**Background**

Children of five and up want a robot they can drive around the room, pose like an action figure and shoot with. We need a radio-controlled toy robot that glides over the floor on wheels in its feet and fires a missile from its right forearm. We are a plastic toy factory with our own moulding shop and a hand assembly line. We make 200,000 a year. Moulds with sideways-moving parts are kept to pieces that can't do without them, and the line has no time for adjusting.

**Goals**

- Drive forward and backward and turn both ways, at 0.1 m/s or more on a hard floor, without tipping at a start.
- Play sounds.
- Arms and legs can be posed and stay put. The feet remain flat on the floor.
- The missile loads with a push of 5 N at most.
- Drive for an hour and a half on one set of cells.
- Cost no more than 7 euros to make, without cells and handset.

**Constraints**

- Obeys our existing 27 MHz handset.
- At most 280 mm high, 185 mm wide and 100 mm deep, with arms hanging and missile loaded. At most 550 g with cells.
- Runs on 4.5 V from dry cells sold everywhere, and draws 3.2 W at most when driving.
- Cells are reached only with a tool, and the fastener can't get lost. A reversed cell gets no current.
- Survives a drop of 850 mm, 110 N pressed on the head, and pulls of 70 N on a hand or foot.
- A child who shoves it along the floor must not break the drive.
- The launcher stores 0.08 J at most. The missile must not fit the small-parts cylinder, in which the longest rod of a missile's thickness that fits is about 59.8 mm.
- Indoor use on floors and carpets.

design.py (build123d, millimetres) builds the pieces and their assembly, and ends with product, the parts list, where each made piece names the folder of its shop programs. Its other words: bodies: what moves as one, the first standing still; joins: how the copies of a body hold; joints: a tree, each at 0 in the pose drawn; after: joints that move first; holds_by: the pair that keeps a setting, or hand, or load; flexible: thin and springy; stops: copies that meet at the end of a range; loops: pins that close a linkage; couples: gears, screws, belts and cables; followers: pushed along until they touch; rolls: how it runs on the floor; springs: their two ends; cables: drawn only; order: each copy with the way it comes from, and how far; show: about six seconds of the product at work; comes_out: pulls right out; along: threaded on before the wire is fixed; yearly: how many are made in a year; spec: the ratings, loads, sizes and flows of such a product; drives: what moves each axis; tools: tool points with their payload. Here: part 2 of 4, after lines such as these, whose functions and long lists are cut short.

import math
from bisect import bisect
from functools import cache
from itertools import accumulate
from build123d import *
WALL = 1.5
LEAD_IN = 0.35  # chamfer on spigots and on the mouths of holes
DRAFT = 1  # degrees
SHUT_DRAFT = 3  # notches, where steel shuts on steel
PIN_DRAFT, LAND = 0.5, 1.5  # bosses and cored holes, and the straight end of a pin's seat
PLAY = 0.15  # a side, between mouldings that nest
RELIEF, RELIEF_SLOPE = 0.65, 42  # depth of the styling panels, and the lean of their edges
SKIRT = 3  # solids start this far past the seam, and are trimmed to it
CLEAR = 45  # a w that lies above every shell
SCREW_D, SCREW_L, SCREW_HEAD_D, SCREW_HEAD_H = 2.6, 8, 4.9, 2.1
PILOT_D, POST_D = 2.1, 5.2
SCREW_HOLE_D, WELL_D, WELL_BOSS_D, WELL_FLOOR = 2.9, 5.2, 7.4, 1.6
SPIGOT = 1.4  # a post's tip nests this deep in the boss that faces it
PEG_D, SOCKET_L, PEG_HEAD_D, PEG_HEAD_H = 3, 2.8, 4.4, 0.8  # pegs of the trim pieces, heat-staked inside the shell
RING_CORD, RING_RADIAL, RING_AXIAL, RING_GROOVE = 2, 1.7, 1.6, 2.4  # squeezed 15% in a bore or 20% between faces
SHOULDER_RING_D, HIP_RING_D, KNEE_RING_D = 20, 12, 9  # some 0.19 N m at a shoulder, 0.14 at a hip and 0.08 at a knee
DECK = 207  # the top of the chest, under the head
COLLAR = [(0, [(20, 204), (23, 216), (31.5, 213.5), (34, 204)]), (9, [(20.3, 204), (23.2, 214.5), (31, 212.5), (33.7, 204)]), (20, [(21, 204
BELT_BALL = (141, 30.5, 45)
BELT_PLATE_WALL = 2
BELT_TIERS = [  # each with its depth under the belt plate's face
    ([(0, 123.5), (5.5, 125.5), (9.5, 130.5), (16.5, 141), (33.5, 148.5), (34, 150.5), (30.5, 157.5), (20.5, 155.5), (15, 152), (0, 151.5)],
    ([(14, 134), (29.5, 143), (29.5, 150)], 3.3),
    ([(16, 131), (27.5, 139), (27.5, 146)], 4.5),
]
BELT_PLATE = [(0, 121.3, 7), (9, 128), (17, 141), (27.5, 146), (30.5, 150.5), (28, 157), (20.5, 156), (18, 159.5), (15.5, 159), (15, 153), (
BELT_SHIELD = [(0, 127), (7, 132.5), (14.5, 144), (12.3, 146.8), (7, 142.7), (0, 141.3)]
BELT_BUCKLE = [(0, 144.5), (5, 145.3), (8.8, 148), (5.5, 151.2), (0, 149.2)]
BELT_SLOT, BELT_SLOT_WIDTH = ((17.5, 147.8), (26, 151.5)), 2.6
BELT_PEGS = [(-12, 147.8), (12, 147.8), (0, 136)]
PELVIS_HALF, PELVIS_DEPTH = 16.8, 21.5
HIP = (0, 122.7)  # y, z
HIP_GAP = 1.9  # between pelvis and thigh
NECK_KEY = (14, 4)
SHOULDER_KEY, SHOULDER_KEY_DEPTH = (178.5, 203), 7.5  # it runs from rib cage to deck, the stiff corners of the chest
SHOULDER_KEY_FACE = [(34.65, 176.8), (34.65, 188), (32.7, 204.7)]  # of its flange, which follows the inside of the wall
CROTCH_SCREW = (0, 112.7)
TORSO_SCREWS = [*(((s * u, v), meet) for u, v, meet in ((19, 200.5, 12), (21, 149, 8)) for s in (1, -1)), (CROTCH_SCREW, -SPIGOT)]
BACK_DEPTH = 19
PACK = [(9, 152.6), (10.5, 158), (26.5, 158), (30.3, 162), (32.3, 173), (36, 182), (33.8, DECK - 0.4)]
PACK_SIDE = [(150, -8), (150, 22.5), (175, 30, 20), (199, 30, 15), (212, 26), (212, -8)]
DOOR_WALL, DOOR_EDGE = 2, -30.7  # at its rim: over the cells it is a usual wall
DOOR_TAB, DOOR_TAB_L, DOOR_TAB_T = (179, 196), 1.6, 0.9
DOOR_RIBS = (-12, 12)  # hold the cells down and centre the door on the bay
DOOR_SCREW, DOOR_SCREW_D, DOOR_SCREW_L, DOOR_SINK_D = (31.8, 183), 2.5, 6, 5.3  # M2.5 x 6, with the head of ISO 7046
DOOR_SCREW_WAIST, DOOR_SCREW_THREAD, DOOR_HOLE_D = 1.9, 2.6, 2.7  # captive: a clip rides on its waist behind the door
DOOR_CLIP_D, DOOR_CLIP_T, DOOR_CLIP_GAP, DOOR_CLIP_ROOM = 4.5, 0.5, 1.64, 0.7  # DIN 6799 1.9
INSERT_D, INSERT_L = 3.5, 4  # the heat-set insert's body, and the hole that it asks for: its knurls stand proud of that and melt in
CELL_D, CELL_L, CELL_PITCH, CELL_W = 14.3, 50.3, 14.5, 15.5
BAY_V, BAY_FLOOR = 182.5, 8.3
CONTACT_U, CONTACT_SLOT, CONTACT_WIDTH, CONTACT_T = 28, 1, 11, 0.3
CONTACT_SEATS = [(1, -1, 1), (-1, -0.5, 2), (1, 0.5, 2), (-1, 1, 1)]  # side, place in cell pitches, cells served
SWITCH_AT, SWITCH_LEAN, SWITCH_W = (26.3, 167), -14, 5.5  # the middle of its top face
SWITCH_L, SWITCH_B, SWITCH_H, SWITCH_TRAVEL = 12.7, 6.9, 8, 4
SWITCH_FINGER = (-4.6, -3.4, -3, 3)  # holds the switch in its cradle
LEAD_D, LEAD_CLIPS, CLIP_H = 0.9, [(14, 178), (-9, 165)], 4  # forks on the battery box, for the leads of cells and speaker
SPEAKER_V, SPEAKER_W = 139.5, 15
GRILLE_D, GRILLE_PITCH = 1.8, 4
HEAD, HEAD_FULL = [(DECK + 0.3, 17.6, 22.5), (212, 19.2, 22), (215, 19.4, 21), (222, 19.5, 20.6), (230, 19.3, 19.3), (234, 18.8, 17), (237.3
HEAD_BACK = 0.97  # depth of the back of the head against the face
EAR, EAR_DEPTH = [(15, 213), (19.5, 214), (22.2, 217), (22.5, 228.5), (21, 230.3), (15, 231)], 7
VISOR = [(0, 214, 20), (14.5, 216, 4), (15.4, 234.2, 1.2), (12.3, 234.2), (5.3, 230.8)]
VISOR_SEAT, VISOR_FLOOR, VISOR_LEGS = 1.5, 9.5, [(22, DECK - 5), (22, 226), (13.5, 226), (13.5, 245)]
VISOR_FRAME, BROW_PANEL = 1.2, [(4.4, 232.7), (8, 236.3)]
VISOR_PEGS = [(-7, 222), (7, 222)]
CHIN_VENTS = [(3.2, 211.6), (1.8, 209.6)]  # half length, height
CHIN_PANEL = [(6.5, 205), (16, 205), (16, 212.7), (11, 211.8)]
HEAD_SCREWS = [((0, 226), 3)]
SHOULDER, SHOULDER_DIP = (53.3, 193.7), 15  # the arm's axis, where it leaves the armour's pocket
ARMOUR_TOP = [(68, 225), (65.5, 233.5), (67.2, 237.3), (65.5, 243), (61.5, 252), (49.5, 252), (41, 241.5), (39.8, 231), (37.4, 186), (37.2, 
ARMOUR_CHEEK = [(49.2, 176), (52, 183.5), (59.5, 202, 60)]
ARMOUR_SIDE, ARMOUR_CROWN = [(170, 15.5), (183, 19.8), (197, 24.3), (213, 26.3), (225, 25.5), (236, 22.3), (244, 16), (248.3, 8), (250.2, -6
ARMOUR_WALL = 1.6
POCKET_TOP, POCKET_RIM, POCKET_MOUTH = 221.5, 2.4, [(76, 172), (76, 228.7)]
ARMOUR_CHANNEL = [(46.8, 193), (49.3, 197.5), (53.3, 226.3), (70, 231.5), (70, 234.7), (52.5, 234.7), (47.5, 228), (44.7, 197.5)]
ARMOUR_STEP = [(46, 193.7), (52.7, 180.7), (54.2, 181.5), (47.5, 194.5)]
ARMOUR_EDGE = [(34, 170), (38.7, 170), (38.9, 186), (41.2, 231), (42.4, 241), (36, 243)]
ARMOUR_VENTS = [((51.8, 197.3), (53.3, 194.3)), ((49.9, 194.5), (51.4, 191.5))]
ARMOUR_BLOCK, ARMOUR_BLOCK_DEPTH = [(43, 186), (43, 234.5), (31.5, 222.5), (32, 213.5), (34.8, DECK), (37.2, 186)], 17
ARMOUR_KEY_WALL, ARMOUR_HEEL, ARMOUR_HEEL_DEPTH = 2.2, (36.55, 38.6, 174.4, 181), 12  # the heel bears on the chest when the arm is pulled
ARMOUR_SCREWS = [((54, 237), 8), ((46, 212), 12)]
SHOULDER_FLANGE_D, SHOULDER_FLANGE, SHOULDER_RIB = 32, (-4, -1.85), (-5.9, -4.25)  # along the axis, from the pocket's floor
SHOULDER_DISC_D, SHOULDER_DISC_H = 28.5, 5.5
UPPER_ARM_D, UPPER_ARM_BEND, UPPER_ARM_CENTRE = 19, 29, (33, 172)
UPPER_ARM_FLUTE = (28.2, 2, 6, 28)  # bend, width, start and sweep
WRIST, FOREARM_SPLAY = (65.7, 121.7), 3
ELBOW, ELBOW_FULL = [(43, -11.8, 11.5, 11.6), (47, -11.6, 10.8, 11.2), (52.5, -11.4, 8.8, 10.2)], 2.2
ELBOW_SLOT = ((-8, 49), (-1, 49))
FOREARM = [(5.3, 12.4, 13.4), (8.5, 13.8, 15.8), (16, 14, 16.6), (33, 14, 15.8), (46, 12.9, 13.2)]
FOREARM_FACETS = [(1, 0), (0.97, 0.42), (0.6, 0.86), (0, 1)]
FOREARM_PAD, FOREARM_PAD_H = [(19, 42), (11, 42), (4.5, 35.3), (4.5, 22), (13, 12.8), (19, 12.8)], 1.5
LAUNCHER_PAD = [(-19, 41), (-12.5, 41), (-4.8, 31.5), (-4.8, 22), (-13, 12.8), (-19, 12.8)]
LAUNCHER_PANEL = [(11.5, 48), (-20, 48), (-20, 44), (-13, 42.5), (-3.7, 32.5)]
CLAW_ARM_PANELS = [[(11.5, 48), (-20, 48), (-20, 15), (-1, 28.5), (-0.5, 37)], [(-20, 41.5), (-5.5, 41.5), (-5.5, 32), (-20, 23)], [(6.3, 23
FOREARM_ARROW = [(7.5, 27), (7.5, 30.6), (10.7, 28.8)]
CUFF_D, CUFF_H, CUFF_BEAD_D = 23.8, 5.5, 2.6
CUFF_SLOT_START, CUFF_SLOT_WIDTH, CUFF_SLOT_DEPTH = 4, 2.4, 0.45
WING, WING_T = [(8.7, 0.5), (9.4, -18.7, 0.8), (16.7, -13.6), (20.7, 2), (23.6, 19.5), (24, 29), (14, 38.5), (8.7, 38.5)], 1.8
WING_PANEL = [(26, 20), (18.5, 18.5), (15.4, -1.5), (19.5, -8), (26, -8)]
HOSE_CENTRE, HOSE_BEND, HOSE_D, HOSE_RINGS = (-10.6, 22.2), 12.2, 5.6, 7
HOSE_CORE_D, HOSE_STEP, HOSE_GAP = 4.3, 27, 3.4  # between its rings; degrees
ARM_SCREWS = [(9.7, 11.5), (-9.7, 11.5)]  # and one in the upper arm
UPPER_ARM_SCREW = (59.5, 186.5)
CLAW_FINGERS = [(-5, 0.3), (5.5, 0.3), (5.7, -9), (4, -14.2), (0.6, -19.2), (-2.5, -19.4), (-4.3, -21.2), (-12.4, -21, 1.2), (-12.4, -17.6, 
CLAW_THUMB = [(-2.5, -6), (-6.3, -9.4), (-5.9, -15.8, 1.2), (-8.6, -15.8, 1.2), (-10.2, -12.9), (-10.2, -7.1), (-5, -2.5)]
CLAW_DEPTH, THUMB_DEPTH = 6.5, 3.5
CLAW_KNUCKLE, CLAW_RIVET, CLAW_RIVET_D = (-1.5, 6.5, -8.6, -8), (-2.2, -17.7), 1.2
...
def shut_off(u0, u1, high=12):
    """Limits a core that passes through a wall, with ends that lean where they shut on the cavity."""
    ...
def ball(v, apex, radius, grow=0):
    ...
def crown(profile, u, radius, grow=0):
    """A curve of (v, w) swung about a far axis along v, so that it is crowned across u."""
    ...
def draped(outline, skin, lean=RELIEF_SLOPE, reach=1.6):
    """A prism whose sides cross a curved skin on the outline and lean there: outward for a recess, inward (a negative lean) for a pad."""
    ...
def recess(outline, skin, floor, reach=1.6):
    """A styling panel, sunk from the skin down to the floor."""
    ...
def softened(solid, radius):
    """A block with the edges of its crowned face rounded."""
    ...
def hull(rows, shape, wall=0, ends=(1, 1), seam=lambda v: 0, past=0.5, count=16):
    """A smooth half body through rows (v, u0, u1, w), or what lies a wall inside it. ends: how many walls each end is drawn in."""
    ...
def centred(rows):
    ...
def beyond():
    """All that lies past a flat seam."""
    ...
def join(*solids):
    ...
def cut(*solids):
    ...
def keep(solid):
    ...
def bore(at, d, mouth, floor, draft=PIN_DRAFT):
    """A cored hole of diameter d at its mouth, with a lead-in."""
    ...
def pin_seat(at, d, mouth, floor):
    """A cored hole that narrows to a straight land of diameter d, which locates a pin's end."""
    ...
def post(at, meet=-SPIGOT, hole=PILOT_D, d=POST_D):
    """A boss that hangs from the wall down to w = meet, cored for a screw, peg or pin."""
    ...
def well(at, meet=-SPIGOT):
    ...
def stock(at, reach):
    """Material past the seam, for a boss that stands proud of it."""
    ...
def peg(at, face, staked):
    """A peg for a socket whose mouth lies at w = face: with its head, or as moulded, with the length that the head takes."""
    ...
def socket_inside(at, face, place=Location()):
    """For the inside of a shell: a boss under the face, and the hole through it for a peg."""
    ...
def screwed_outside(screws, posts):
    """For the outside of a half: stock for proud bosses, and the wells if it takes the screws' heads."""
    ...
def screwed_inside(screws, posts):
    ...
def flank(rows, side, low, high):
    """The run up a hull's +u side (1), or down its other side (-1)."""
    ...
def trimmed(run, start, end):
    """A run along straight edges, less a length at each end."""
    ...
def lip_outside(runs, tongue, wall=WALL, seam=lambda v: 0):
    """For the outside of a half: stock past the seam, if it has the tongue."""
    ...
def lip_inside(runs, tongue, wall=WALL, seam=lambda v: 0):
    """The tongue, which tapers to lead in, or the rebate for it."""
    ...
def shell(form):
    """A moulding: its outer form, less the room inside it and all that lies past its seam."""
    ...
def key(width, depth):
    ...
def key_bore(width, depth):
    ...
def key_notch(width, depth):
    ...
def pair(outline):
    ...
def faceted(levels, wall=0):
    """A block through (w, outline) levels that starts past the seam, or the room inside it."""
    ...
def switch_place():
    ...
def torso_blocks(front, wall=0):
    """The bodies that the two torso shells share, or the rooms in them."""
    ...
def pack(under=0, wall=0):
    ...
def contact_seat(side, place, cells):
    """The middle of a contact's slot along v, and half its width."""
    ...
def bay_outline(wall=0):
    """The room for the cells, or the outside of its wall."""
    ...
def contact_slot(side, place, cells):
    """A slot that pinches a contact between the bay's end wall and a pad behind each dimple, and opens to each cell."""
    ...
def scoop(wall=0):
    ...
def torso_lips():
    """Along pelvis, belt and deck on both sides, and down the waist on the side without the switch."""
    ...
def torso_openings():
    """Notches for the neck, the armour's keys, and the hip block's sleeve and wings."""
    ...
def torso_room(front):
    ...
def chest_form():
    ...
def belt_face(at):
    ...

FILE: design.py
@cache
def back_form():
    door_face = PACK_SIDE[2][1]
    with BuildPart() as outside:
        join(*torso_blocks(False), pack(DOOR_WALL))
        join(pack() & prism(rect(-45, DOOR_EDGE, 175, 215), at=door_face - DOOR_WALL))
        join(prism(both(BELT_PLATE[:5] + [(15, 151)]), at=20) & ball(*BELT_BALL, -1))
        for side in (list, flipped):
            join(faceted([(w * BACK_DEPTH / 22, side(outline)) for w, outline in COLLAR]))
        screwed_outside(TORSO_SCREWS, posts=False)
        cut(pit(bay_outline(), BAY_FLOOR, draft=PIN_DRAFT), scoop(), *(contact_slot(*seat) for seat in CONTACT_SEATS))
        seat, r = door_face - DOOR_WALL - DOOR_CLIP_ROOM, INSERT_D / 2  # the insert's hole is a little tight, has a lead-in, and its floor is the insert's stop
        cut(pit(slot((CONTACT_U, DOOR_SCREW[1]), DOOR_SCREW, DOOR_CLIP_D + 0.7), seat, door_face + 1))
        cut(spun([(0, seat + 0.5), (r + 0.2, seat + 0.5), (r + 0.2, seat), (r - 0.01, seat - 0.3), (r - 0.04, seat - INSERT_L), (0, seat - INSERT_L)], DOOR_SCREW))
        join(switch_place() * prism(inset(rect(*SWITCH_FINGER), -0.5), -0.2, base=-SWITCH_W, draft=0))
    with BuildPart() as inside:
        torso_room(False)
        join(pack(DOOR_WALL, WALL))
        cut(pit(bay_outline(WALL - 0.2), BAY_FLOOR - WALL), scoop(WALL))
        cut(*(pit(shifted(rect(way * (LEAD_D - 0.03), way * (LEAD_D + 1.4), -0.6, 0.6), *at), BAY_FLOOR - WALL - CLIP_H, BAY_FLOOR - 1, PIN_DRAFT) for at in LEAD_CLIPS for way in (1, -1)))
        screwed_inside(TORSO_SCREWS, posts=False)
        cut(switch_place() * pit(rect(*SWITCH_FINGER), SWITCH_B / 2 - SWITCH_W + 0.1, draft=PIN_DRAFT))
        # The boss for the door's insert and the slot for its tab
        cut(rod(DOOR_SCREW, 2 * INSERT_D, seat - INSERT_L - 1.2, CLEAR, -DRAFT))
        join(prism(rect(DOOR_EDGE - DOOR_TAB_L - 0.4, DOOR_EDGE + 0.3, DOOR_TAB[0] - 0.2, DOOR_TAB[1] + 0.2), door_face - DOOR_WALL + DOOR_TAB_T + 0.1, at=door_face - 1, draft=PIN_DRAFT))
        for side, place, cells in CONTACT_SEATS:
            if cells == 1:  # the solder tag's way through the floor
                v = contact_seat(side, place, cells)[0]
                join(prism(rect(side * (CONTACT_U - 1.2), side * CONTACT_U, v - 2, v + 2), BAY_FLOOR + 0.3, base=BAY_FLOOR - WALL - 1, draft=0))
        # The speaker's seat and grille
        centre = (0, SPEAKER_V)
        cut(rod(centre, SPEAKER_D + 2.6, SPEAKER_W - 2, CLEAR, -PIN_DRAFT) - rod(centre, SPEAKER_D + 0.2, SPEAKER_W, 0, -DRAFT) - rod(centre, SPEAKER_D - 2, SPEAKER_W - 1, CLEAR + 1, DRAFT))
        holes = [centre, *(polar(centre, ring * GRILLE_PITCH, 60 / ring * k) for ring in (1, 2) for k in range(6 * ring))]
        add([rod(at, GRILLE_D + 0.2, belt_face(at) - 5, belt_face(at), DRAFT) for at in holes], clean=False)
        join(*torso_openings())
        lip_inside(torso_lips(), False)
    return outside.part, inside.part


def make_chest_shell():
    return shell(chest_form())


def make_back_shell():
    return mirror(shell(back_form()), Plane.XY)


@cache
def battery_door_form():
    face = PACK_SIDE[2][1]
    with BuildPart() as outside:
        join(prism(inset(both(PACK), 0.1)) & across(PACK_SIDE) & prism(rect(DOOR_EDGE + 0.3, 50, 150, 215), at=face - DOOR_WALL))
        join(prism(rect(DOOR_EDGE - DOOR_TAB_L, DOOR_EDGE + 2, *DOOR_TAB), face - DOOR_WALL + DOOR_TAB_T, at=face - DOOR_WALL, base=20))
        cut(spun([(0, face - DOOR_SINK_D / 2), (DOOR_SINK_D / 2 + 0.5, face + 0.5), (0, face + 0.5)], DOOR_SCREW))
    with BuildPart() as inside:
        join(beyond(), across(inset(PACK_SIDE, DOOR_WALL - 0.02)), prism(bay_outline(), at=face) & across(inset(PACK_SIDE, WALL)))
        for u in DOOR_RIBS:
            cut(pit(rect(u - 0.5, u + 0.5, BAY_V - CELL_PITCH - 1, BAY_V + 1.5 * CELL_PITCH), CELL_W + CELL_D / 2 + 0.4, draft=PIN_DRAFT))
        join(rod(DOOR_SCREW, DOOR_HOLE_D, face - DOOR_WALL - 1, face - (DOOR_SINK_D - DOOR_HOLE_D) / 2 + 0.01, 0))
    return outside.part, inside.part


def make_battery_door():
    return mirror(shell(battery_door_form()), Plane.XY)


@cache
def belt_plate_form(staked=True):
    with BuildPart() as outside:
        join(softened(prism(both(BELT_PLATE), at=24, base=8) & ball(*BELT_BALL), 0.7))
        panels = [both(BELT_SHIELD), both(BELT_BUCKLE), *pair(slot(*BELT_SLOT, BELT_SLOT_WIDTH))]
        cut(*(recess(panel, ball(*BELT_BALL), ball(*BELT_BALL, -0.8), 1) for panel in panels))
    with BuildPart() as inside:
        join(beyond(), ball(*BELT_BALL, -BELT_PLATE_WALL) & prism(rect(-38, 38, 110, 170)))
        cut(*(peg(at, belt_face(at) - BELT_TIERS[0][1], staked) for at in BELT_PEGS))
    return outside.part, inside.part


def make_belt_plate():
    return shell(belt_plate_form())


# ======== Head


@cache
def head_hull(front, wall=0):
    return hull(centred([(v, half, w * (1 if front else HEAD_BACK)) for v, half, w in HEAD]), HEAD_FULL, wall, count=20)


def visor_seat(wall=0):
    return head_hull(True, VISOR_SEAT + wall) & prism(inset(both(VISOR_LEGS), wall), at=VISOR_FLOOR)


def head_lips():
    """Over the crown of the head, and down each ear."""
    brow, ear = flank(centred(HEAD), 1, 232, 239.7), trimmed(EAR[2:4], 1, 1)
    return [brow + [(HEAD[-1][1], HEAD[-1][0]), (-HEAD[-1][1], HEAD[-1][0])] + flipped(brow), ear, flipped(ear)]


@cache
def head_form(front):
    neck = Pos(0, DECK)
    with BuildPart() as outside:
        join(head_hull(front))
        if front:
            cut(pit(inset(both(VISOR), -PLAY), VISOR_FLOOR - 0.1) - visor_seat())
            cut(pit(inset(both(VISOR), -VISOR_FRAME), VISOR_FLOOR + 0.4) - head_hull(True, 0.5))
            cut(recess(both(BROW_PANEL), head_hull(front), head_hull(True, 0.35), 1))
            under = hull(centred(HEAD[:4]), HEAD_FULL, RELIEF, ends=(-1, 0), count=8)
            cut(*(pit(slot((-half, v), (half, v), 0.6), HEAD[1][2] - 0.4, draft=25, top=25) for half, v in CHIN_VENTS))
            cut(*(recess(panel, head_hull(front), under, 1) for panel in pair(CHIN_PANEL)))
        join(*(prism(ear, EAR_DEPTH, bevel=1) for ear in pair(EAR)), neck * key(*NECK_KEY))
        screwed_outside(HEAD_SCREWS, front)
        lip_outside(head_lips(), not front)
    with BuildPart() as inside:
        join(head_hull(front, WALL))
        if front:
            cut(pit(inset(both(VISOR), -2.4), VISOR_FLOOR - 1.4) - visor_seat(1.3))
            for at in VISOR_PEGS:
                socket_inside(at, HEAD[3][2] - VISOR_SEAT - 0.5)
        join(beyond(), *(prism(inset(ear, WALL), EAR_DEPTH - WALL) for ear in pair(EAR)), neck * key_bore(*NECK_KEY))
        screwed_inside(HEAD_SCREWS, front)
        lip_inside(head_lips(), not front)
    return outside.part, inside.part


def make_face_shell():
    return shell(head_form(True))


def make_head_back():
    return mirror(shell(head_form(False)), Plane.XY)


@cache
def visor_form(staked=True):
    with BuildPart() as outside:
        join(prism(both(VISOR), at=11, base=4) & head_hull(True, 0.1))
    with BuildPart() as inside:
        join(Pos(0, 0, VISOR_FLOOR) * beyond(), visor_seat(-0.04))
        cut(*(peg(at, HEAD[3][2] - VISOR_SEAT - 0.5, staked) for at in VISOR_PEGS))
    return outside.part, inside.part


def make_visor():
    return shell(visor_form())


# ======== Shoulder armour


def shoulder_place():
    return Pos(*SHOULDER) * Rot(Z=-SHOULDER_DIP)


def pocket_floor(v):
    return SHOULDER[0] + (v - SHOULDER[1]) * tan(SHOULDER_DIP), v


def armour_lips():
    return [trimmed(ARMOUR_TOP[:5], 2.5, 5), trimmed(ARMOUR_TOP[5:8], 5, 1.5), trimmed(ARMOUR_BLOCK[1:5], 6.5, 2)]


def shoulder_channel():
    """A rib behind the pocket's floor, tied to it above the arm's flange. The friction ring bears in its bore, whose edges are eased at the seam."""
    back, front = SHOULDER_RIB
    top, r = SHOULDER_FLANGE_D / 2 + 0.9, SHOULDER_RING_D / 2 + RING_RADIAL
    channel = pit([(back, -top - 4), (front, -top - 4), (front, top), (-1, top), (-1, top + WALL), (back, top + WALL)], 0.1, draft=PIN_DRAFT)
    eased = Pos(front) * across(both([(r + 0.7, -1), (r - 0.4, 2.6)]), 2.5)
    return channel - lying(rect(back - 1, front + 1, 0, r)) - eased


def shoulder_key():
    """A hollow neck with a flange, which the torso's shells trap."""
    flange = SHOULDER_KEY_FACE + shifted(SHOULDER_KEY_FACE, -ARMOUR_KEY_WALL)[::-1]
    foot, knee, head = shifted(SHOULDER_KEY_FACE, -1)
    neck = [(foot[0], SHOULDER_KEY[0]), (39, SHOULDER_KEY[0]), (39, SHOULDER_KEY[1]), (head[0], SHOULDER_KEY[1]), knee]
    return prism(neck, SHOULDER_KEY_DEPTH).fuse(prism(flange, SHOULDER_KEY_DEPTH + 3, base=-SKIRT - 0.5, draft=PIN_DRAFT + 0.1))


@cache
def armour_form(front):
    surface = cache(lambda grow: crown(ARMOUR_SIDE, *ARMOUR_CROWN, grow))
    floor = lambda depth: surface(-depth) & prism(rect(30, 75, 172, 255), base=-10)
    with BuildPart() as outside:
        join(prism(ARMOUR_CHEEK + ARMOUR_TOP) & surface(0))
        cut(recess(ARMOUR_CHANNEL, surface(0), floor(RELIEF), 1), recess(ARMOUR_STEP, surface(0), surface(0.1 - RELIEF), 0.7))
        cut(*(recess(slot(*ends, 1.6), surface(0), surface(-RELIEF), 0.75) for ends in ARMOUR_VENTS))
        cut(recess(ARMOUR_EDGE, surface(0), surface(-1.2), 1.6))
        join(prism(ARMOUR_BLOCK, ARMOUR_BLOCK_DEPTH, bevel=1.5), prism(rect(*ARMOUR_HEEL), ARMOUR_HEEL_DEPTH), shoulder_key())
        screwed_outside(ARMOUR_SCREWS, front)
    with BuildPart() as inside:
        pocket = [pocket_floor(ARMOUR_CHEEK[0][1]), pocket_floor(POCKET_TOP)]
        join(beyond(), prism(inset(pocket + ARMOUR_TOP, WALL)) & surface(-ARMOUR_WALL))
        join(prism(inset(ARMOUR_BLOCK[:1] + [(ARMOUR_BLOCK[1][0] + 2, 230), *ARMOUR_BLOCK[1:]], WALL), ARMOUR_BLOCK_DEPTH - WALL, bevel=0.6))
        join(prism([pocket_floor(POCKET_MOUTH[0][1]), *POCKET_MOUTH, pocket[1]]) & surface(-POCKET_RIM))
        join(prism(inset(rect(27, 43, *SHOULDER_KEY), ARMOUR_KEY_WALL), SHOULDER_KEY_DEPTH - ARMOUR_KEY_WALL))
        join(shoulder_place() * lying(rect(-3, 1, 0, SHOULDER_DISC_D / 2 + PLAY)))
        (u, v), meet = ARMOUR_SCREWS[1]  # a web ties the channel's top to this boss
        cut(shoulder_place() * shoulder_channel(), pit(rect(u + (POST_D if front else WELL_BOSS_D) / 2 - 0.3, u + 6.8, v - 0.7, v + 0.5), meet + SPIGOT + 0.2 if front else 0.1, draft=PIN_DRAFT))
        screwed_inside(ARMOUR_SCREWS, front)
        lip_inside(armour_lips(), front)
    return outside.part, inside.part


@cache
def make_left_armour_front():
    return shell(armour_form(True))


@cache
def make_left_armour_back():
    return mirror(shell(armour_form(False)), Plane.XY)


def make_right_armour_front():
    return mirror(make_left_armour_front(), Plane.YZ)


def make_right_armour_back():
    return mirror(make_left_armour_back(), Plane.YZ)


# ======== Arms


def forearm_place():
    return Pos(*WRIST) * Rot(Z=FOREARM_SPLAY)


def on_forearm(u, v):
    point = (forearm_place() * Pos(u, v)).position
    return point.X, point.Y


def arm_screws():
    return [(at, -SPIGOT) for at in (*(on_forearm(*at) for at in ARM_SCREWS), UPPER_ARM_SCREW)]

def bent(centre, bend, d, start, sweep, w=0):
    """A round bar bent about centre, from one angle through sweep."""
    section = Face(Wire.make_circle(d / 2, Plane((bend, 0, w), x_dir=(0, 0, -1), z_dir=(0, 1, 0))))
    return Pos(*centre) * Rot(Z=start) * Solid.revolve(section, sweep, Axis.Z)


def upright(profile):
    """A profile of (v, radius) revolved about the forearm's axis."""
    return Rot(Z=90) * lying(profile)


@cache
def forearm_hull(wall=0, ends=(1, 1)):
    return hull(centred(FOREARM), FOREARM_FACETS, wall, ends, count=12)


def upper_arm(wall=0):
    behind = shoulder_place() * along([(1 + wall - 0.4, -20), (1 + wall + 0.4, 20), (60, 20), (60, -20)])
    return bent(UPPER_ARM_CENTRE, UPPER_ARM_BEND, UPPER_ARM_D - 2 * wall, -4 - 3 * wall, 75) & behind


def forearm_outside(launcher, front):
    with BuildPart() as forearm:
        join(forearm_hull())
        for k, panel in enumerate([LAUNCHER_PANEL] if launcher else CLAW_ARM_PANELS):
            cut(recess(panel, forearm_hull(0, (0, 0)), forearm_hull(0.6 if launcher else (0.4, 0.7, 0.5)[k], (-1, -1)), 1))
        raised = forearm_hull(-FOREARM_PAD_H, (0, 0))
        for pad, arrow in zip((FOREARM_PAD, LAUNCHER_PAD)[: 1 + launcher], pair(FOREARM_ARROW)):
            block = draped(pad, forearm_hull(0, (0, 0)), -30, 2.2) & raised
            join(block - recess(arrow, raised, forearm_hull(0.6 - FOREARM_PAD_H, (0, 0)), 0.7) if front else block)
        join(hull(ELBOW, ELBOW_FULL, past=0.7, count=6))
        r = CUFF_D / 2
        cuff = upright([(0, 0), (0.25, r), (CUFF_H + 1, r), (CUFF_H + 1, 0)])
        for ends in pair([(CUFF_SLOT_START, CUFF_H / 2), (r + 3, CUFF_H / 2)]):
            cuff -= pit(slot(*ends, CUFF_SLOT_WIDTH), -r - 1, r + 1, PIN_DRAFT) - upright(rect(-1, CUFF_H + 1, 0, r - CUFF_SLOT_DEPTH))
        join(cuff)
        if front:
            cut(recess(slot(*ELBOW_SLOT, 2.4), hull(ELBOW, ELBOW_FULL, count=6), hull(ELBOW, ELBOW_FULL, RELIEF, (0, 0), count=6), 0.9))
            join(Solid.make_sphere(CUFF_BEAD_D / 2, Plane((0, CUFF_H / 2, r - 0.6), x_dir=(0, 0, -1), z_dir=(0, 1, 0))))
        if launcher:
            for wing, panel in zip(pair(WING), pair(WING_PANEL)):
                join(prism(wing, WING_T, bevel=0.3) - pit(panel, WING_T - RELIEF, 3, RELIEF_SLOPE))
        else:
            start = 180 - HOSE_RINGS / 2 * HOSE_STEP
            join(bent(HOSE_CENTRE, HOSE_BEND, HOSE_CORE_D, start - 2, HOSE_RINGS * HOSE_STEP + 4))
            join(*(bent(HOSE_CENTRE, HOSE_BEND, HOSE_D, start + k * HOSE_STEP + HOSE_GAP / 2, HOSE_STEP - HOSE_GAP) for k in range(HOSE_RINGS)))
    return forearm.part


def barrel_radius(v):
    return BARREL_D / 2 + (BARREL_END - v) * tan(PIN_DRAFT)


def rib(v, t=1.2, half=16, base=0.1):
    """A bulkhead across the forearm, from v up."""
    return pit(rect(-half, half, v, v + t), base, 20, PIN_DRAFT)


def arm_lips(launcher):
    """Down the outside of the upper arm; and along the forearm, whose wall is a little thicker."""
    shoulder = [polar(UPPER_ARM_CENTRE, UPPER_ARM_BEND + UPPER_ARM_D / 2, turn) for turn in range(6, 43, 4)]
    sides = [[on_forearm(*at) for at in flank(centred(FOREARM), side, 16, high)] for side, high in ((1, 42), (-1, 37))[: 1 + launcher]]
    return ([shoulder], WALL), (sides, WALL + 0.1)


@cache
def arm_form(launcher, front):
    wrist, shoulder = forearm_place(), shoulder_place()
    r, spigot, rim = SHOULDER_DISC_D / 2, SHOULDER_RING_D / 2, SHOULDER_FLANGE_D / 2
    back, face = SHOULDER_FLANGE
    bead = back - RING_GROOVE
    with BuildPart() as outside:
        join(wrist * forearm_outside(launcher, front), upper_arm())
        disc = [(2, r, 1), (SHOULDER_DISC_H - 0.6, 0.68 * r, 12), (SHOULDER_DISC_H, 0)]
        groove = [(bead - 1.9, 0), (bead - 1.2, spigot + 0.2), (bead - 0.6, spigot + 0.8), (bead - 0.05, spigot + 0.8), (bead, spigot)]
        drafted = along([(back - 0.04, -SKIRT), (back + 0.18, rim + 1), (face - 0.18, rim + 1), (face + 0.04, -SKIRT)])
        join(shoulder * lying([*groove, (back + 0.4, spigot), (back + 0.4, r), *disc]), shoulder * (lying(rect(back - 1, face + 1, 0, rim)) & drafted))
        if front:
            cut(bent(UPPER_ARM_CENTRE, *UPPER_ARM_FLUTE, UPPER_ARM_D / 2 + 0.35))
        screwed_outside(arm_screws(), front)
        for runs, wall in arm_lips(launcher):
            lip_outside(runs, front, wall)
    with BuildPart() as inside:
        join(beyond(), wrist * forearm_hull(WALL + 0.1), wrist * hull(ELBOW, ELBOW_FULL, WALL + 0.2, (-1, 0.3), count=6), upper_arm(WALL))
        r = CUFF_D / 2 - WALL - 0.4
        join(wrist * upright([(WALL, 0), (WALL + 0.2, r), (CUFF_H + 3, r), (CUFF_H + 3.2, 0)]))
        room = [(bead - 4, 0), (bead - 4, spigot - WALL), (face, spigot - WALL), (face + 0.1, spigot + 1.2), (1.2, spigot + 1.2), (3, spigot - 0.2), (SHOULDER_DISC_H - WALL, 0)]
        join(shoulder * (lying(room) & shut_off(bead - 2.6, 10)))
        screwed_inside(arm_screws(), front)
        if launcher:  # the barrel's seats and the spring's abutment
            cut(*(wrist * (rib(v) - upright(rect(v - 1, v + 3, 0, barrel_radius(v) + 0.1))) for v in BARREL_RIBS))
            join(wrist * prism(rect(-BARREL_FIN - 0.3, BARREL_FIN + 0.3, BARREL_FLANGE[1], BARREL_FLANGE[1] + 2), BARREL_FIN_T / 2 + 0.1))
            cut(wrist * rib(BARREL_END + 0.3, WALL, 13))
            join(wrist * Rot(Z=90) * (lying(rect(-2, WALL + 0.5, 0, MUZZLE[0][0] + PLAY)) & shut_off(-0.9, 10)))
            if front:
                opening = rect(-BUTTON[0] / 2 - 0.3, BUTTON[0] / 2 + 0.3, BUTTON_V - BUTTON[1] / 2 - 0.3, BUTTON_V + BUTTON[1] / 2 + 0.3, 1.8)
                cut(wrist * pit(inset(opening, -1.3), CATCH_FRONT, 20))
                join(wrist * prism(opening, BUTTON_TIP - 2, at=16, base=CATCH_FRONT - 1, draft=PIN_DRAFT))
            else:
                seat = (0, CATCH_V)  # its rim is the button's stop
                cut(wrist * (rod(seat, CATCH_SPRING["outer"] + 2.6, BUTTON_TRAVEL - CATCH_BACK, 20, -DRAFT) - rod(seat, CATCH_SPRING["outer"] + 0.4, CATCH_SPRING_SEAT, 0, -DRAFT)))
        else:
            join(wrist * Rot(Z=180) * key_notch(*CLAW_KEY))
        for runs, wall in arm_lips(launcher):
            lip_inside(runs, front, wall)
    return outside.part, inside.part


def make_left_arm_front():
    return shell(arm_form(False, True))


def make_left_arm_back():
    return mirror(shell(arm_form(False, False)), Plane.XY)


def make_right_arm_front():
    return mirror(shell(arm_form(True, True)), Plane.YZ)


def make_right_arm_back():
    return mirror(mirror(shell(arm_form(True, False)), Plane.XY), Plane.YZ)


def claw_cores():
    """Pockets from its back that leave a wall at the front."""
    return [mirror(pit(hollow, WALL - depth, 12), Plane.XY) for hollow, depth in zip(CLAW_HOLLOWS, (CLAW_KEY[1], CLAW_DEPTH, CLAW_DEPTH))]


def make_claw():
    cores = claw_cores()
    with BuildPart() as claw:
        join(prism(shifted(CLAW_FINGERS[:2], 0, -0.45) + CLAW_FINGERS[2:], CLAW_DEPTH, bevel=0.5), prism(CLAW_THUMB, THUMB_DEPTH, bevel=0.5), Rot(Z=180) * key(*CLAW_KEY))
        cut(*(pit(hollow, THUMB_DEPTH - 2, 10) for hollow in THUMB_HOLLOWS), beyond())
        mirror(about=Plane.XY)
        cut(pit(rect(*CLAW_KNUCKLE), CLAW_DEPTH - 0.4, 8, 10), rod(CLAW_RIVET, CLAW_RIVET_D, CLAW_DEPTH - 0.4, 8, -10))
        cut(*cores)
    return claw.part


# ======== Launcher. Its round pieces stand on the forearm's axis, with w for v.


def make_missile():
    r, neck = MISSILE_D / 2, MISSILE_NECK_D / 2
    with BuildPart() as missile:
        barb = [(0, -5.5), (1.2, -5.5), (1.8, -4), (1.2, -3), (1.2, 0)]
        tail = [(r, MISSILE_RIBS_END), (r - 0.3, MISSILE_RIBS_END + 0.2), (r - 0.3, MISSILE_NECK[0] - 1.6), (neck, MISSILE_NECK[0]), (neck, MISSILE_NECK[1]), (r, MISSILE_NECK[1]), (r, MISSILE_L - 1.6), (r - 1.1, MISSILE_L, 0.5), (0, MISSILE_L)]
        join(spun([*barb, (r, 0), *tail]))
        with BuildSketch(Plane.XY.offset(1.5)):  # four flutes leave the ribs
            with GridLocations(MISSILE_RIB + r, MISSILE_RIB + r, 2, 2):
                Rectangle(r, r)
        extrude(amount=MISSILE_RIBS_END - 2.5, mode=Mode.SUBTRACT)
    return missile.part


def make_missile_tip():
    """The soft head, moulded over the barb on the missile's nose."""
    head = MISSILE_HEAD_D / 2
    with BuildPart() as tip:
        join(spun([(0, -MISSILE_HEAD_L), (head - 0.3, -MISSILE_HEAD_L, head - 0.7), (head + 0.1, 0, 1), (0, 0)]))
        cut(make_missile())
    return tip.part


def make_barrel():
    guide, chamber = BARREL_BORE / 2, CHAMBER_D / 2
    muzzle, end = MUZZLE[0][0], MUZZLE[-1][1]
    low, high = BARREL_FLANGE
    taper = lambda length: length * tan(PIN_DRAFT)
    with BuildPart() as barrel:
        outer = [(guide + 0.6, end), *reversed(MUZZLE[1:]), (muzzle - 0.1, MUZZLE[0][1]), (muzzle, low), (BARREL_FLANGE_D / 2, low), (BARREL_FLANGE_D / 2, high)]
        inner = [(chamber + taper(BARREL_END - CHAMBER_FLOOR), BARREL_END), (chamber, CHAMBER_FLOOR), (guide, CHAMBER_FLOOR), (guide + taper(CHAMBER_FLOOR - end), end + 0.4)]
        join(spun([*outer, *((barrel_radius(v), v) for v in (high, BARREL_END)), *inner]))
        join(*(rod(polar((0, 0), MUZZLE_STUD_R, 360 / MUZZLE_STUDS * k), MUZZLE_STUD_D, end + 0.5, end - MUZZLE_STUD_L, 2) for k in range(MUZZLE_STUDS)))
        fin = rect(BARREL_D / 2 - 0.5, BARREL_FIN, -BARREL_FIN_T / 2, BARREL_FIN_T / 2)
        join(*(prism(side, high + 2.5, base=high - 0.5, at=high) for side in pair(fin)))
        with Locations((0, 0, CATCH_V)):  # the catch's way
            Box(CATCH_WIDTH + 0.4, 20, CATCH_T + 0.4, mode=Mode.SUBTRACT)
    return barrel.part


def plunger_flange():
    return CHAMBER_FLOOR + STROKE


def make_plunger():
    r, flange, spigot = PLUNGER_D / 2, PLUNGER_FLANGE_D / 2, LAUNCH_SPRING["outer"] / 2 - 1.2
    nose, low, high = MISSILE_L - MISSILE_OUT, plunger_flange(), plunger_flange() + PLUNGER_FLANGE_T
    tail = high + launch_spring_length() - OVERTRAVEL
    with BuildPart() as plunger:
        join(spun([(0, nose), (r - 0.5, nose), (r - 0.2, nose + 0.4), (r, low), (flange, low), (flange - 0.05, high), (spigot, high), (spigot - 0.3, tail), (0, tail)]))
        cut(pit(rect(PLUNGER_FLAT, flange + 1, -flange, flange), low - 0.1, high + 0.1))
    return plunger.part


def catch_bridge():
    """Its ends as (z, half width, y of its back, y of its front): it leans and tapers to leave the mould."""
    lean = (CATCH_V - BUTTON_V + 3.2) * tan(0.7)
    return [(BUTTON_V - CATCH_V - BUTTON[1] / 2 - 0.2, CATCH_WIDTH / 2 - lean, CATCH_FRONT - CATCH_BRIDGE_T + 0.02, CATCH_FRONT),
            (CATCH_T / 2, CATCH_WIDTH / 2, CATCH_FRONT - CATCH_BRIDGE_T - lean, CATCH_FRONT - lean)]


def make_fire_button():
    """Button and catch in one, with the catch lying flat: +y is toward the finger. The far edge of its eye hooks the missile's neck."""
    eye, reach = BARREL_BORE / 2, CATCH_FRONT - 1
    with BuildPart() as button:
        with BuildSketch():
            with Locations((0, (reach + CATCH_BACK) / 2)):
                Rectangle(CATCH_WIDTH, reach - CATCH_BACK)
            with Locations((0, CATCH_BITE + eye - MISSILE_D / 2 + 0.6)):
                SlotCenterToCenter(1.2, BARREL_BORE, rotation=90, mode=Mode.SUBTRACT)
        extrude(amount=CATCH_T / 2, both=True)
        join(tiers(*((z, rect(-half, half, back, front)) for z, half, back, front in catch_bridge())))
        with BuildSketch(Plane.XZ.offset(-reach)):
            with Locations((0, BUTTON_V - CATCH_V)):
                RectangleRounded(*BUTTON, 1.6)
        extrude(amount=reach - BUTTON_TIP)
        fillet(button.faces().sort_by(Axis.Y)[-1].edges(), 0.5)
        with BuildSketch(Plane.XZ.offset(-CATCH_BACK)):  # the spring's spigot
            Circle(CATCH_T / 2 - 0.1)
        extrude(amount=2.5)
    return button.part


def coil(wire, outer, length, **_):
    with BuildPart() as spring:
        with BuildSketch():
            Circle(outer / 2)
            Circle(outer / 2 - wire, mode=Mode.SUBTRACT)
        extrude(amount=length)
    return spring.part


def launch_spring_length():
    return BARREL_END + 0.3 - plunger_flange() - PLUNGER_FLANGE_T - 0.04


def make_launch_spring():
    return coil(length=launch_spring_length(), **LAUNCH_SPRING)


def make_catch_spring():
    return coil(length=CATCH_SPRING_SEAT + CATCH_BACK, **CATCH_SPRING)


# ======== Thighs


def leg_rows(rows, outer):
    return [(v, u0, u1, depths[not outer]) for v, u0, u1, *depths in rows]


def cranked(at):
    return at[0] + CRANK[0], at[1] + CRANK[1]


def crank_turn():
    return math.degrees(math.atan2(CRANK[1], CRANK[0]))


def pad_place():
    return Pos(*PAD_TOP) * Rot(Z=-PAD_LEAN)


def pad_seat(v):
    return PAD_SEAT - v * tan(PAD_SLOPE)


def above_pad_seat(up=0):
    return across([(10, pad_seat(10) + up), (-45, pad_seat(-45) + up), (-45, CLEAR), (10, CLEAR)])


def tongue(wall=0):
    outline = [(TONGUE_R, 9), (-TONGUE_FRONT, 9), (-TONGUE_FRONT, -TONGUE_R, 5), (TONGUE_R, -TONGUE_R, TONGUE_R - 0.2)]
    return prism(inset(shifted(outline, *KNEE), wall), TONGUE_HALF - wall)


def knee_rib(side):
    u, (low, edge), (high, _) = KNEE[0] + side * KNEE_RIB_PITCH / 2, min(KNEE_RIB), max(KNEE_RIB)
    return pit(rect(u - KNEE_RIB_T / 2, u + KNEE_RIB_T / 2, low - 1, high + 1), edge - 0.1, draft=PIN_DRAFT) & across(KNEE_RIB)


def thigh_lips():
    rows = leg_rows(THIGH, True)
    return [flank(rows, 1, LINK_WAY[3] + 1, 132.5), flank(rows, -1, 94, 132.5)]


@cache
def thigh_form(outer):
    rows = leg_rows(THIGH, outer)
    with BuildPart() as outside:
        join(hull(rows, THIGH_FULL, count=20))
        keep(prism(THIGH_HEM))
        cut(pad_place() * above_pad_seat() if outer else across(THIGH_FLANK), rod(KNEE, KNEE_CHEEK_D + 0.8, TONGUE_HALF, CLEAR, -DRAFT))
        join(tongue(), spun([(0, 5), (KNEE_PIN_D / 2 + 0.22, 5), (KNEE_PIN_D / 2, KNEE_HALF - 0.8), (KNEE_PIN_D / 2 - 0.7, KNEE_HALF), (0, KNEE_HALF)], KNEE))
        screwed_outside(THIGH_SCREWS, outer)
        lip_outside(thigh_lips(), outer)
    with BuildPart() as inside:
        join(hull(rows, THIGH_FULL, WALL, count=20))
        keep(prism(inset(THIGH_HEM, WALL)))
        cut(pad_place() * above_pad_seat(-WALL - 0.1) if outer else across(inset(THIGH_FLANK, -WALL)), rod(KNEE, KNEE_CHEEK_D + 0.8 + 2 * WALL, TONGUE_HALF - WALL, CLEAR, -DRAFT))
        join(beyond(), tongue(WALL), rod(KNEE, KNEE_PIN_D - 3, 5, KNEE_HALF - WALL, DRAFT))
        join(prism(rect(*LEAD_WAY), 2))
        screwed_inside(THIGH_SCREWS, outer)
        if outer:
            cut(post(HIP, crank_cheeks()[1][1] - THIGH_X + 0.25, HIP_PIN_D + 0.2, HIP_PIN_D + 3.2))
            for at in PAD_PEGS:
                socket_inside(at, pad_seat(at[1]), pad_place())
        else:
            face = THIGH_FLANK[0][1]
            join(prism(rect(*LINK_WAY), LINK_T / 2 - LINK_W + 0.5))
            cut(knee_rib(1), knee_rib(-1))
            cut(rod(HIP, CRANK_DISC_D, face - HIP_BUSH_L, face - 1, -DRAFT))
            join(bore(HIP, JOURNAL_D + 0.2, face - HIP_BUSH_L, face + 0.5, 0))
            join(rod(polar(HIP, math.hypot(*CRANK), crank_turn() + LEG_SWING), LINK_EYE_D + 0.7, -1, face - HIP_BUSH_L + 0.3))
            for way in (1, -1):
                block = rect(*STOP[:2], way * LINK_EYE_D / 2, way * (LINK_EYE_D / 2 + STOP[2]))
                cut(Pos(*HIP) * Rot(Z=crank_turn() + way * LEG_SWING) * pit(block, face - WALL - STOP_H, draft=0.6))
        lip_inside(thigh_lips(), outer)
    return outside.part, inside.part


@cache
def make_left_thigh_outer():
    return shell(thigh_form(True))


@cache
def make_right_thigh_inner():
    return shell(thigh_form(False))


def make_right_thigh_outer():
    return mirror(make_left_thigh_outer(), Plane.XY)


def make_left_thigh_inner():
    return mirror(make_right_thigh_inner(), Plane.XY)


@cache
def thigh_pad_form(staked=True):
    def sloped(up, outline):
        return Wire(contour(outline).transform_geometry(Matrix([[1, 0, 0, 0], [0, 1, 0, 0], [0, -tan(PAD_SLOPE), 1, PAD_SEAT + up], [0, 0, 0, 1]])).edges())

    with BuildPart() as outside:
        join(Solid.make_loft([sloped(-1, inset(PAD, -0.05)), sloped(PAD_H - 2, inset(PAD, 0.3)), sloped(PAD_H, inset(PAD, 2.2))], ruled=True))
        join(*(rod(at, PEG_HEAD_D + 1, pad_seat(at[1]) - SOCKET_L - 3, pad_seat(at[1]) + 1, 0) for at in PAD_PEGS))
        cut(pit(inset(PAD, 4), 5) & above_pad_seat(PAD_H - RELIEF))
    with BuildPart() as inside:
        join(across([(20, -10), (20, pad_seat(20) + 0.02), (-55, pad_seat(-55) + 0.02), (-55, -10)]))
        join(prism(inset(PAD, 2.4), at=12) - above_pad_seat(PAD_H - 1.9))
        cut(*(peg(at, pad_seat(at[1]), staked) for at in PAD_PEGS))
    return outside.part, inside.part


def make_thigh_pad():
    return shell(thigh_pad_form())


def hip_neck(grow=0):
    """The hexagon that a carrier and its socket share, along u, with a corner toward the crank. It tapers to its end."""
    section = lambda u: Plane.YZ.offset(u) * contour([polar((0, 0), (NECK_AF / 2 + grow + (u - HIP_BLOCK_HALF) * tan(PIN_DRAFT)) / math.cos(math.pi / 6), turn) for turn in range(0, 360, 60)])
    return Solid.make_loft([section(NECK_END - 0.5), section(HIP_BLOCK_HALF + 0.5)], ruled=True)


def hip_socket():
    r = NECK_AF / 2
    return Rot(X=crank_turn()) * hip_neck(-0.03).fuse(lying([(HIP_BLOCK_HALF - 0.5, 0), (HIP_BLOCK_HALF - 0.5, r - 0.2), (HIP_BLOCK_HALF + 0.5, r + 0.8), (HIP_BLOCK_HALF + 0.5, 0)]))


def hip_window():
    return pit(rect(-HIP_WINDOW, HIP_WINDOW, -HIP_WINDOW, HIP_WINDOW, 0.5), 1.2 - NECK_AF / 2, HIP_BLOCK_D / 2 + 1)


def hip_screws():
    return [(side * HIP_SCREW[0], HIP_SCREW[1]) for side in (1, -1)]


def hip_screw_holes():
    clear, pilot, end = SCREW_HOLE_D / 2 - 0.05, PILOT_D / 2, HIP_SCREW_SEAT - HIP_SCREW_L
    return [spun([(0, end), (pilot - 0.05, end), (pilot + 0.01, HIP_THREAD), (clear, HIP_THREAD + LEAD_IN), (clear + 0.08, HIP_SCREW_SEAT + 0.5), (0, HIP_SCREW_SEAT + 0.5)], at) for at in hip_screws()]


def make_hip_block():
    """A sleeve across the pelvis that takes both carriers. Its wings pass their torque to the shells, and the motors' leads leave by its window."""
    r, half, thick = HIP_BLOCK_D / 2, HIP_BLOCK_HALF, HIP_WING_T / 2
    socket = hip_socket()
    sockets = socket, socket.mirror(Plane.YZ)
    with BuildPart() as block:
        join(lying(both([(half, 0), (half - 0.05, r)])))
        wing = both([(HIP_WING_REACH - 1, -thick), (HIP_WING_REACH, 0.4 - thick), (HIP_WING_REACH, thick - 0.4), (HIP_WING_REACH - 1, thick)])
        join(*(Pos(side * (HIP_WING[0] + HIP_WING[1]) / 2) * across(wing, (HIP_WING[1] - HIP_WING[0]) / 2) for side in (1, -1)))
        for at in hip_screws():
            join(rod(at, POST_D + 0.2, HIP_SCREW_SEAT, 0, -DRAFT), rod(at, POST_D + 0.1, HIP_SCREW_SEAT - HIP_SCREW_L, 0, -DRAFT))
            cut(rod(at, WELL_D, HIP_SCREW_SEAT, r + 1, -DRAFT))
        cut(*hip_screw_holes())
        cut(*sockets, hip_window())
        cut(Pos(0, 0, CROTCH_SCREW[1] - HIP[1]) * Rot(X=90) * rod((0, 0), WELL_BOSS_D + 0.6, -r, r, 0))
    return block.part


def crank_cheeks():
    """The faces of the crank's inner and outer cheek, from the robot's middle."""
    start, link = PELVIS_HALF + HIP_GAP + HIP_BUSH_L + 0.02, THIGH_X + LINK_W
    return (start, link - LINK_T / 2 - 0.2), (link + LINK_T / 2 + 0.2, start + CRANK_PIN_L)


def carrier_holes():
    """The leads' bore, and the blind seat of the link's pin."""
    (start, _), (_, end) = crank_cheeks()
    tip, r, pin = end + HIP_PIN_L + 0.25, CARRIER_BORE / 2, LINK_PIN_D / 2 - 0.015
    seat = lying([(start - 1, 0), (start - 1, pin + 0.3), (start, pin + 0.3), (start + 0.3, pin), (end, pin), (end, 0)])
    return lying([(0, 0), (0, r + tip * tan(PIN_DRAFT)), (tip + 1, r), (tip + 1, 0)]), Pos(0, -math.hypot(*CRANK)) * seat


def make_hip_carrier():
    """Along u, from the robot's middle: a hexagon neck, the thigh's journal, a forked crank toward -v, and a pivot for the thigh's outer half."""
    (start, near), (far, end) = crank_cheeks()
    r, corner, pivot, eye, tip = JOURNAL_D / 2, NECK_AF / 2 + 1, HIP_PIN_D / 2, LINK_EYE_D / 2, end + HIP_PIN_L + 0.25
    groove = rect(HIP_SCREW[0] - SCREW_D / 2 - 0.02, HIP_SCREW[0] + SCREW_D / 2 + 0.02, -HIP_SCREW[1] - SCREW_D / 2 - 0.02, corner + 2, 1)
    holes = carrier_holes()
    with BuildPart() as carrier:
        join(hip_neck() & lying([(NECK_END, 0), (NECK_END + 0.05, corner - 1.6), (NECK_END + 0.85, corner), (start, corner), (start, 0)]))
        cut(lying(groove))
        hub = [(HIP_BLOCK_HALF + 0.02, 0), (HIP_BLOCK_HALF + 0.05, r - 0.3), (HIP_BLOCK_HALF + 0.4, r), (start + 1, r), (start + 1, HIP_HUB_D / 2), (end - 1, HIP_HUB_D / 2)]
        join(lying([*hub, (end - 1, pivot), (tip - 0.5, pivot), (tip - 0.05, pivot - 0.5), (tip, 0)]))
        for low, high in crank_cheeks():
            faces = along([(low, 0), (low + 0.08, 8), (high - 0.08, 8), (high, 0), (high - 0.08, -8), (low + 0.08, -8)])
            arm = across([(0, eye), (-math.hypot(*CRANK) - eye, eye, eye - 0.05), (-math.hypot(*CRANK) - eye, -eye, eye - 0.05), (0, -eye)])
            join(arm.fuse(lying(rect(low - 1, high + 1, 0, CRANK_DISC_D / 2))) & faces)
        join(Pos(0, -math.hypot(*CRANK)) * lying([(end - 1, 0), (end - 1, pivot - 2), (end + 0.9, pivot - 2), (end + 1.1, 0)]))  # closes the pin's seat
        cut(*holes, pit(rect(near + 0.1, far - 0.1, -LEAD_SLOT / 2, LEAD_SLOT / 2), 0, 8, PIN_DRAFT))
    return carrier.part


def link_length():
    return math.dist(HIP, KNEE)


def make_leg_link():
    length = link_length()
    with BuildPart() as link:
        with BuildSketch():
            Rectangle(LINK_B, length, align=(Align.CENTER, Align.MAX))
            with Locations((0, 0), (0, -length)):
                Circle(LINK_EYE_D / 2)
        extrude(amount=LINK_T / 2, both=True)
        with Locations((0, 0), (0, -length)):
            Hole((LINK_PIN_D + LINK_PLAY) / 2)
        chamfer([edge for edge in link.edges().filter_by(GeomType.CIRCLE) if edge.radius < LINK_PIN_D / 2 + LINK_PLAY], 0.25)
    return link.part


# ======== Shins and feet


def seam_of(outer):
    def seam(v):
        t = min(max((v - SEAM_BEND[0]) / (SEAM_BEND[1] - SEAM_BEND[0]), 0), 1)
        return (THIGH_X - FOOT_X) * (1 if outer else -1) * t * t * (3 - 2 * t)

    return seam


def past_seam(seam):
    low, high = SEAM_BEND
    knee, third = seam(high), (high - low) / 3
    spot = lambda v, w: Vector(-100, v, w)
    path = [spot(high, knee), spot(130, knee), spot(130, -CLEAR), spot(-50, -CLEAR), spot(-50, 0), spot(low, 0)]
    bend = Edge.make_bezier(path[-1], spot(low + third, 0), spot(high - third, knee), path[0])
    return Solid.extrude(Face(Wire([bend, *(Edge.make_line(a, b) for a, b in zip(path, path[1:]))])), (200, 0, 0))


def above_sole(wall=0):
    return Solid.make_loft([contour(inset(SOLE_LINE, wall + w * tan(DRAFT) + w * w / 2 / SOLE_CAMBER), w) for w in (-2, 8, 18, 28)])


def under_toe(wall=0):
    u, radius, top, slope = TOE_CHAMFER
    cone = Solid.make_cone(radius - wall - slope * (top + 5), radius - wall + slope * 8, top + 13, Plane((u, -5, -1), x_dir=(1, 0, 0), z_dir=(0, 1, 0)))
    return Solid.make_box(40, top + 10, 50, Plane((u - 42, -4, -10))) - cone


def axle_boss(at, mouth, floor, hole):
    """A boss for an axle's end, on a rib that stands on the sole."""
    web = pit(rect(at[0] - AXLE_RIB_T / 2, at[0] + AXLE_RIB_T / 2, 0, at[1]), mouth + 0.5, draft=PIN_DRAFT)
    return rod(at, hole + 2 * AXLE_BOSS_WALL, mouth, CLEAR + 1, -PIN_DRAFT).fuse(web).cut(bore(at, hole + 0.08, mouth, floor))

def link_boss(outer):
    """The seat of the knee's link pin, braced to the guard, the calf and the side of the shin."""
    at, inward = cranked(KNEE), LINK_W * (1 if outer else -1)
    mouth, floor = inward + LINK_T / 2 + 0.2, KNEE_LINK_PIN_L / 2 + 0.1
    struts = [pit(slot(at, end, STRUT_T), max(mouth, 0) + 0.3, 30, PIN_DRAFT) for end in LINK_STRUTS]
    return rod(at, LINK_BOSS_D, mouth, 31, -PIN_DRAFT).fuse(*struts).cut(pin_seat(at, LINK_PIN_D + 0.04, mouth, floor))


def leg_lips(outer):
    """Runs with their walls: the front and back of the shin, the toe cap and heel, and the sole between the wheels."""
    shin, sole = leg_rows(SHIN, outer), [(FREE_AXLE[0] + FREE_WINDOW[1] + 1.5, SOLE), (DRIVE_AXLE[0] + DRIVE_WINDOW[0] - 1.5, SOLE)]
    foot = [flank(FOOT, 1, 7, 31), flank(FOOT, -1, 16, 38)]
    return ([flank(shin, 1, 38, 63), flank(shin, -1, 47, 71)], WALL), (foot, FOOT_WALL - 0.08), ([sole], WALL - 0.1)


@cache
def lower_leg_form(outer):
    seam = seam_of(outer)
    knee = Pos(0, 0, seam(KNEE[1]))
    rows, calf = leg_rows(SHIN, outer), [CALF_SCREW]
    cheek, pin = KNEE_CHEEK_D / 2, KNEE_PIN_D / 2 + 0.17
    with BuildPart() as outside:
        join(hull(FOOT, FOOT_FULL, count=22) & prism(FOOT_BAND, at=22, draft=2 * DRAFT), hull(FOOT, FOOT_FULL, INSTEP_STEP, count=22))
        cut(under_toe())
        keep(above_sole())
        join(hull(rows, SHIN_FULL, seam=seam, past=0.9), knee * hull(SHIN_COLLAR, COLLAR_FULL, past=1.2, count=7))
        join(prism(INSTEP_BLOCK, INSTEP_BLOCK_HALF, bevel=1.2), rod(ANKLE, ANKLE_D - 0.4, ANKLE_SEAT + 0.5, 5, -DRAFT), knee * prism(KNEE_GUARD, GUARD_HALF, bevel=0.8))
        join(knee * spun([(0, TONGUE_HALF), (cheek + 0.1, TONGUE_HALF), (cheek, KNEE_HALF - 2), (cheek - 2, KNEE_HALF), (0, KNEE_HALF)], KNEE))
        cut(rod(ANKLE, ANKLE_D + 1, ANKLE_SEAT, CLEAR, -DRAFT))
        cut(knee * Pos(*KNEE) * Rot(Z=KNEE_TURN) * pit(rect(-cheek + 1, cheek - 1, -GROOVE / 2, GROOVE / 2), KNEE_HALF - 0.5, draft=3))
        for screws, posts in ((LEG_SCREWS, outer), (calf, not outer)):
            join(*(rod(at, WELL_BOSS_D + 1, seam(at[1]) + 0.8, min(meet if posts else -meet - SPIGOT, seam(at[1])) - 1.5, 0) for at, meet in screws))
            if not posts:
                cut(*(well(*screw) for screw in screws))
        for runs, wall in leg_lips(outer):
            lip_outside(runs, outer, wall, seam)
    with BuildPart() as inside:
        join(hull(FOOT, FOOT_FULL, FOOT_WALL, ends=(0.5, 1), count=22))
        cut(under_toe(WALL + 0.1))
        keep(above_sole(WALL - 0.1))
        room = hull(rows, SHIN_FULL, WALL, ends=(1, -0.5), seam=seam, past=1.2)
        throat = Solid.extrude(room.faces().sort_by(Axis.Y)[-1], (0, COLLAR_THROAT, 0))
        collar = hull(SHIN_COLLAR, COLLAR_FULL, WALL + 0.9, ends=COLLAR_ENDS, past=1.4, count=7).cut(pit(rect(*CHEEK_ROOT), CHEEK_ROOT_W))
        join(room, throat, knee * collar, knee * prism(GUARD_CORE, GUARD_CORE_DEPTH, at=GUARD_CORE_DEPTH / 2))
        join(prism(inset(INSTEP_BLOCK, WALL), INSTEP_BLOCK_HALF - WALL), rod(ANKLE, ANKLE_D - 0.4 - 2 * WALL, ANKLE_SEAT - 1, 5, -DRAFT))
        cut(knee * rod(KNEE, KNEE_CHEEK_D, TONGUE_HALF + 0.3, CLEAR, -DRAFT), rod(ANKLE, ANKLE_D + 1 + 2 * WALL, ANKLE_SEAT - WALL, CLEAR, -DRAFT))
        join(past_seam(seam), knee * prism(rect(KNEE[0] - TONGUE_FRONT - 1.3, GUARD_FACE, 76, 100), TONGUE_HALF + 0.3, at=TONGUE_HALF - 4, draft=SHUT_DRAFT))
        join(knee * rod(KNEE, 2 * pin + 0.15, TONGUE_HALF - 1, KNEE_HALF + 1))
        join(knee * bore(KNEE, KNEE_RING_D + 2 * RING_RADIAL, TONGUE_HALF + 0.3, TONGUE_HALF + RING_GROOVE + 0.3, 0))
        screwed_inside(LEG_SCREWS, outer)
        screwed_inside(calf, not outer)
        # The link's boss, the wheels' windows and the seats of axle and gearbox
        cut(knee * link_boss(outer))
        join(prism(shifted(rect(*FREE_WINDOW), FREE_AXLE[0]), FREE_WHEEL_B / 2 + 0.7, at=5, draft=SHUT_DRAFT))
        window, depth = (DRIVE_WINDOW, WHEEL_W[1] + 0.7) if outer else (GEARBOX_WINDOW, BOX_HALF - GEARBOX_W + 0.4)
        join(prism(shifted(rect(*window), DRIVE_AXLE[0]), depth, at=8, draft=SHUT_DRAFT))
        cut(axle_boss(FREE_AXLE, FREE_WHEEL_B / 2 + 0.5, FREE_AXLE_L / 2 + 0.3, GEAR_PIN_D + 0.04))
        if outer:
            cut(axle_boss(DRIVE_AXLE, WHEEL_W[1] + 0.6, CLEAR + 2, CLUTCH_STUB_D + 0.5))
        cut(*(post(at, BOX_HALF + PLAY + GEARBOX_W * (1 if outer else -1), PEG_D + 0.15, PEG_D + 2.4) for at in GEARBOX_PEGS))
        for way in (90, 270):
            socket_inside(polar(ANKLE, ANKLE_PEGS, ANKLE_TURN + way), ANKLE_SEAT)
        for runs, wall in leg_lips(outer):
            lip_inside(runs, outer, wall, seam)
    return outside.part, inside.part


@cache
def make_left_leg_outer():
    return shell(lower_leg_form(True))


@cache
def make_right_leg_inner():
    return shell(lower_leg_form(False))


def make_right_leg_outer():
    return mirror(make_left_leg_outer(), Plane.XY)


def make_left_leg_inner():
    return mirror(make_right_leg_inner(), Plane.XY)


@cache
def ankle_disc_form(staked=True):
    r, hub, high = ANKLE_D / 2, ANKLE_HUB_D / 2, ANKLE_FACE - ANKLE_SEAT
    with BuildPart() as outside:
        join(spun([(0, -1), (r + 0.05, -1), (r, 1), (r - 3.5, high), (hub + 0.6, high), (hub + 0.4, high - 0.7), (hub - 0.4, high - 0.7), (hub - 1, high, 1), (0, high + 0.3)]))
        groove = pit(rect(hub, r + 1, -GROOVE / 2, GROOVE / 2), 0.6, 8, 3) - spun([(0, 0), (r - 0.3, 0), (r - 0.3, 0.7), (r - 3.7, high - RELIEF), (0, high - RELIEF)])
        cut(groove, Rot(Z=180) * groove)
        join(*(stock((0, v), SOCKET_L + 1) for v in (ANKLE_PEGS, -ANKLE_PEGS)))
    with BuildPart() as inside:
        join(beyond(), spun([(0, -1), (r - 1.6, -1), (r - 1.7, 0.4), (r - 4, high - WALL - 0.2), (0, high - WALL - 0.2)]))
        cut(*(peg((0, v), 0, staked) for v in (ANKLE_PEGS, -ANKLE_PEGS)))
    return outside.part, inside.part


def make_ankle_disc():
    return shell(ankle_disc_form())


# ======== Foot drive. Gears are drawn on the gearbox's middle plane.


def shafts():
    """The axle, the two compound gears' pins and the crown gear's."""
    return list(accumulate(TRAIN_TURNS, lambda at, turn: polar(at, GEAR_CENTRES, turn), initial=DRIVE_AXLE))


def motor_face():
    u, v = shafts()[3]
    return u, v + MOTOR_OVER_CROWN
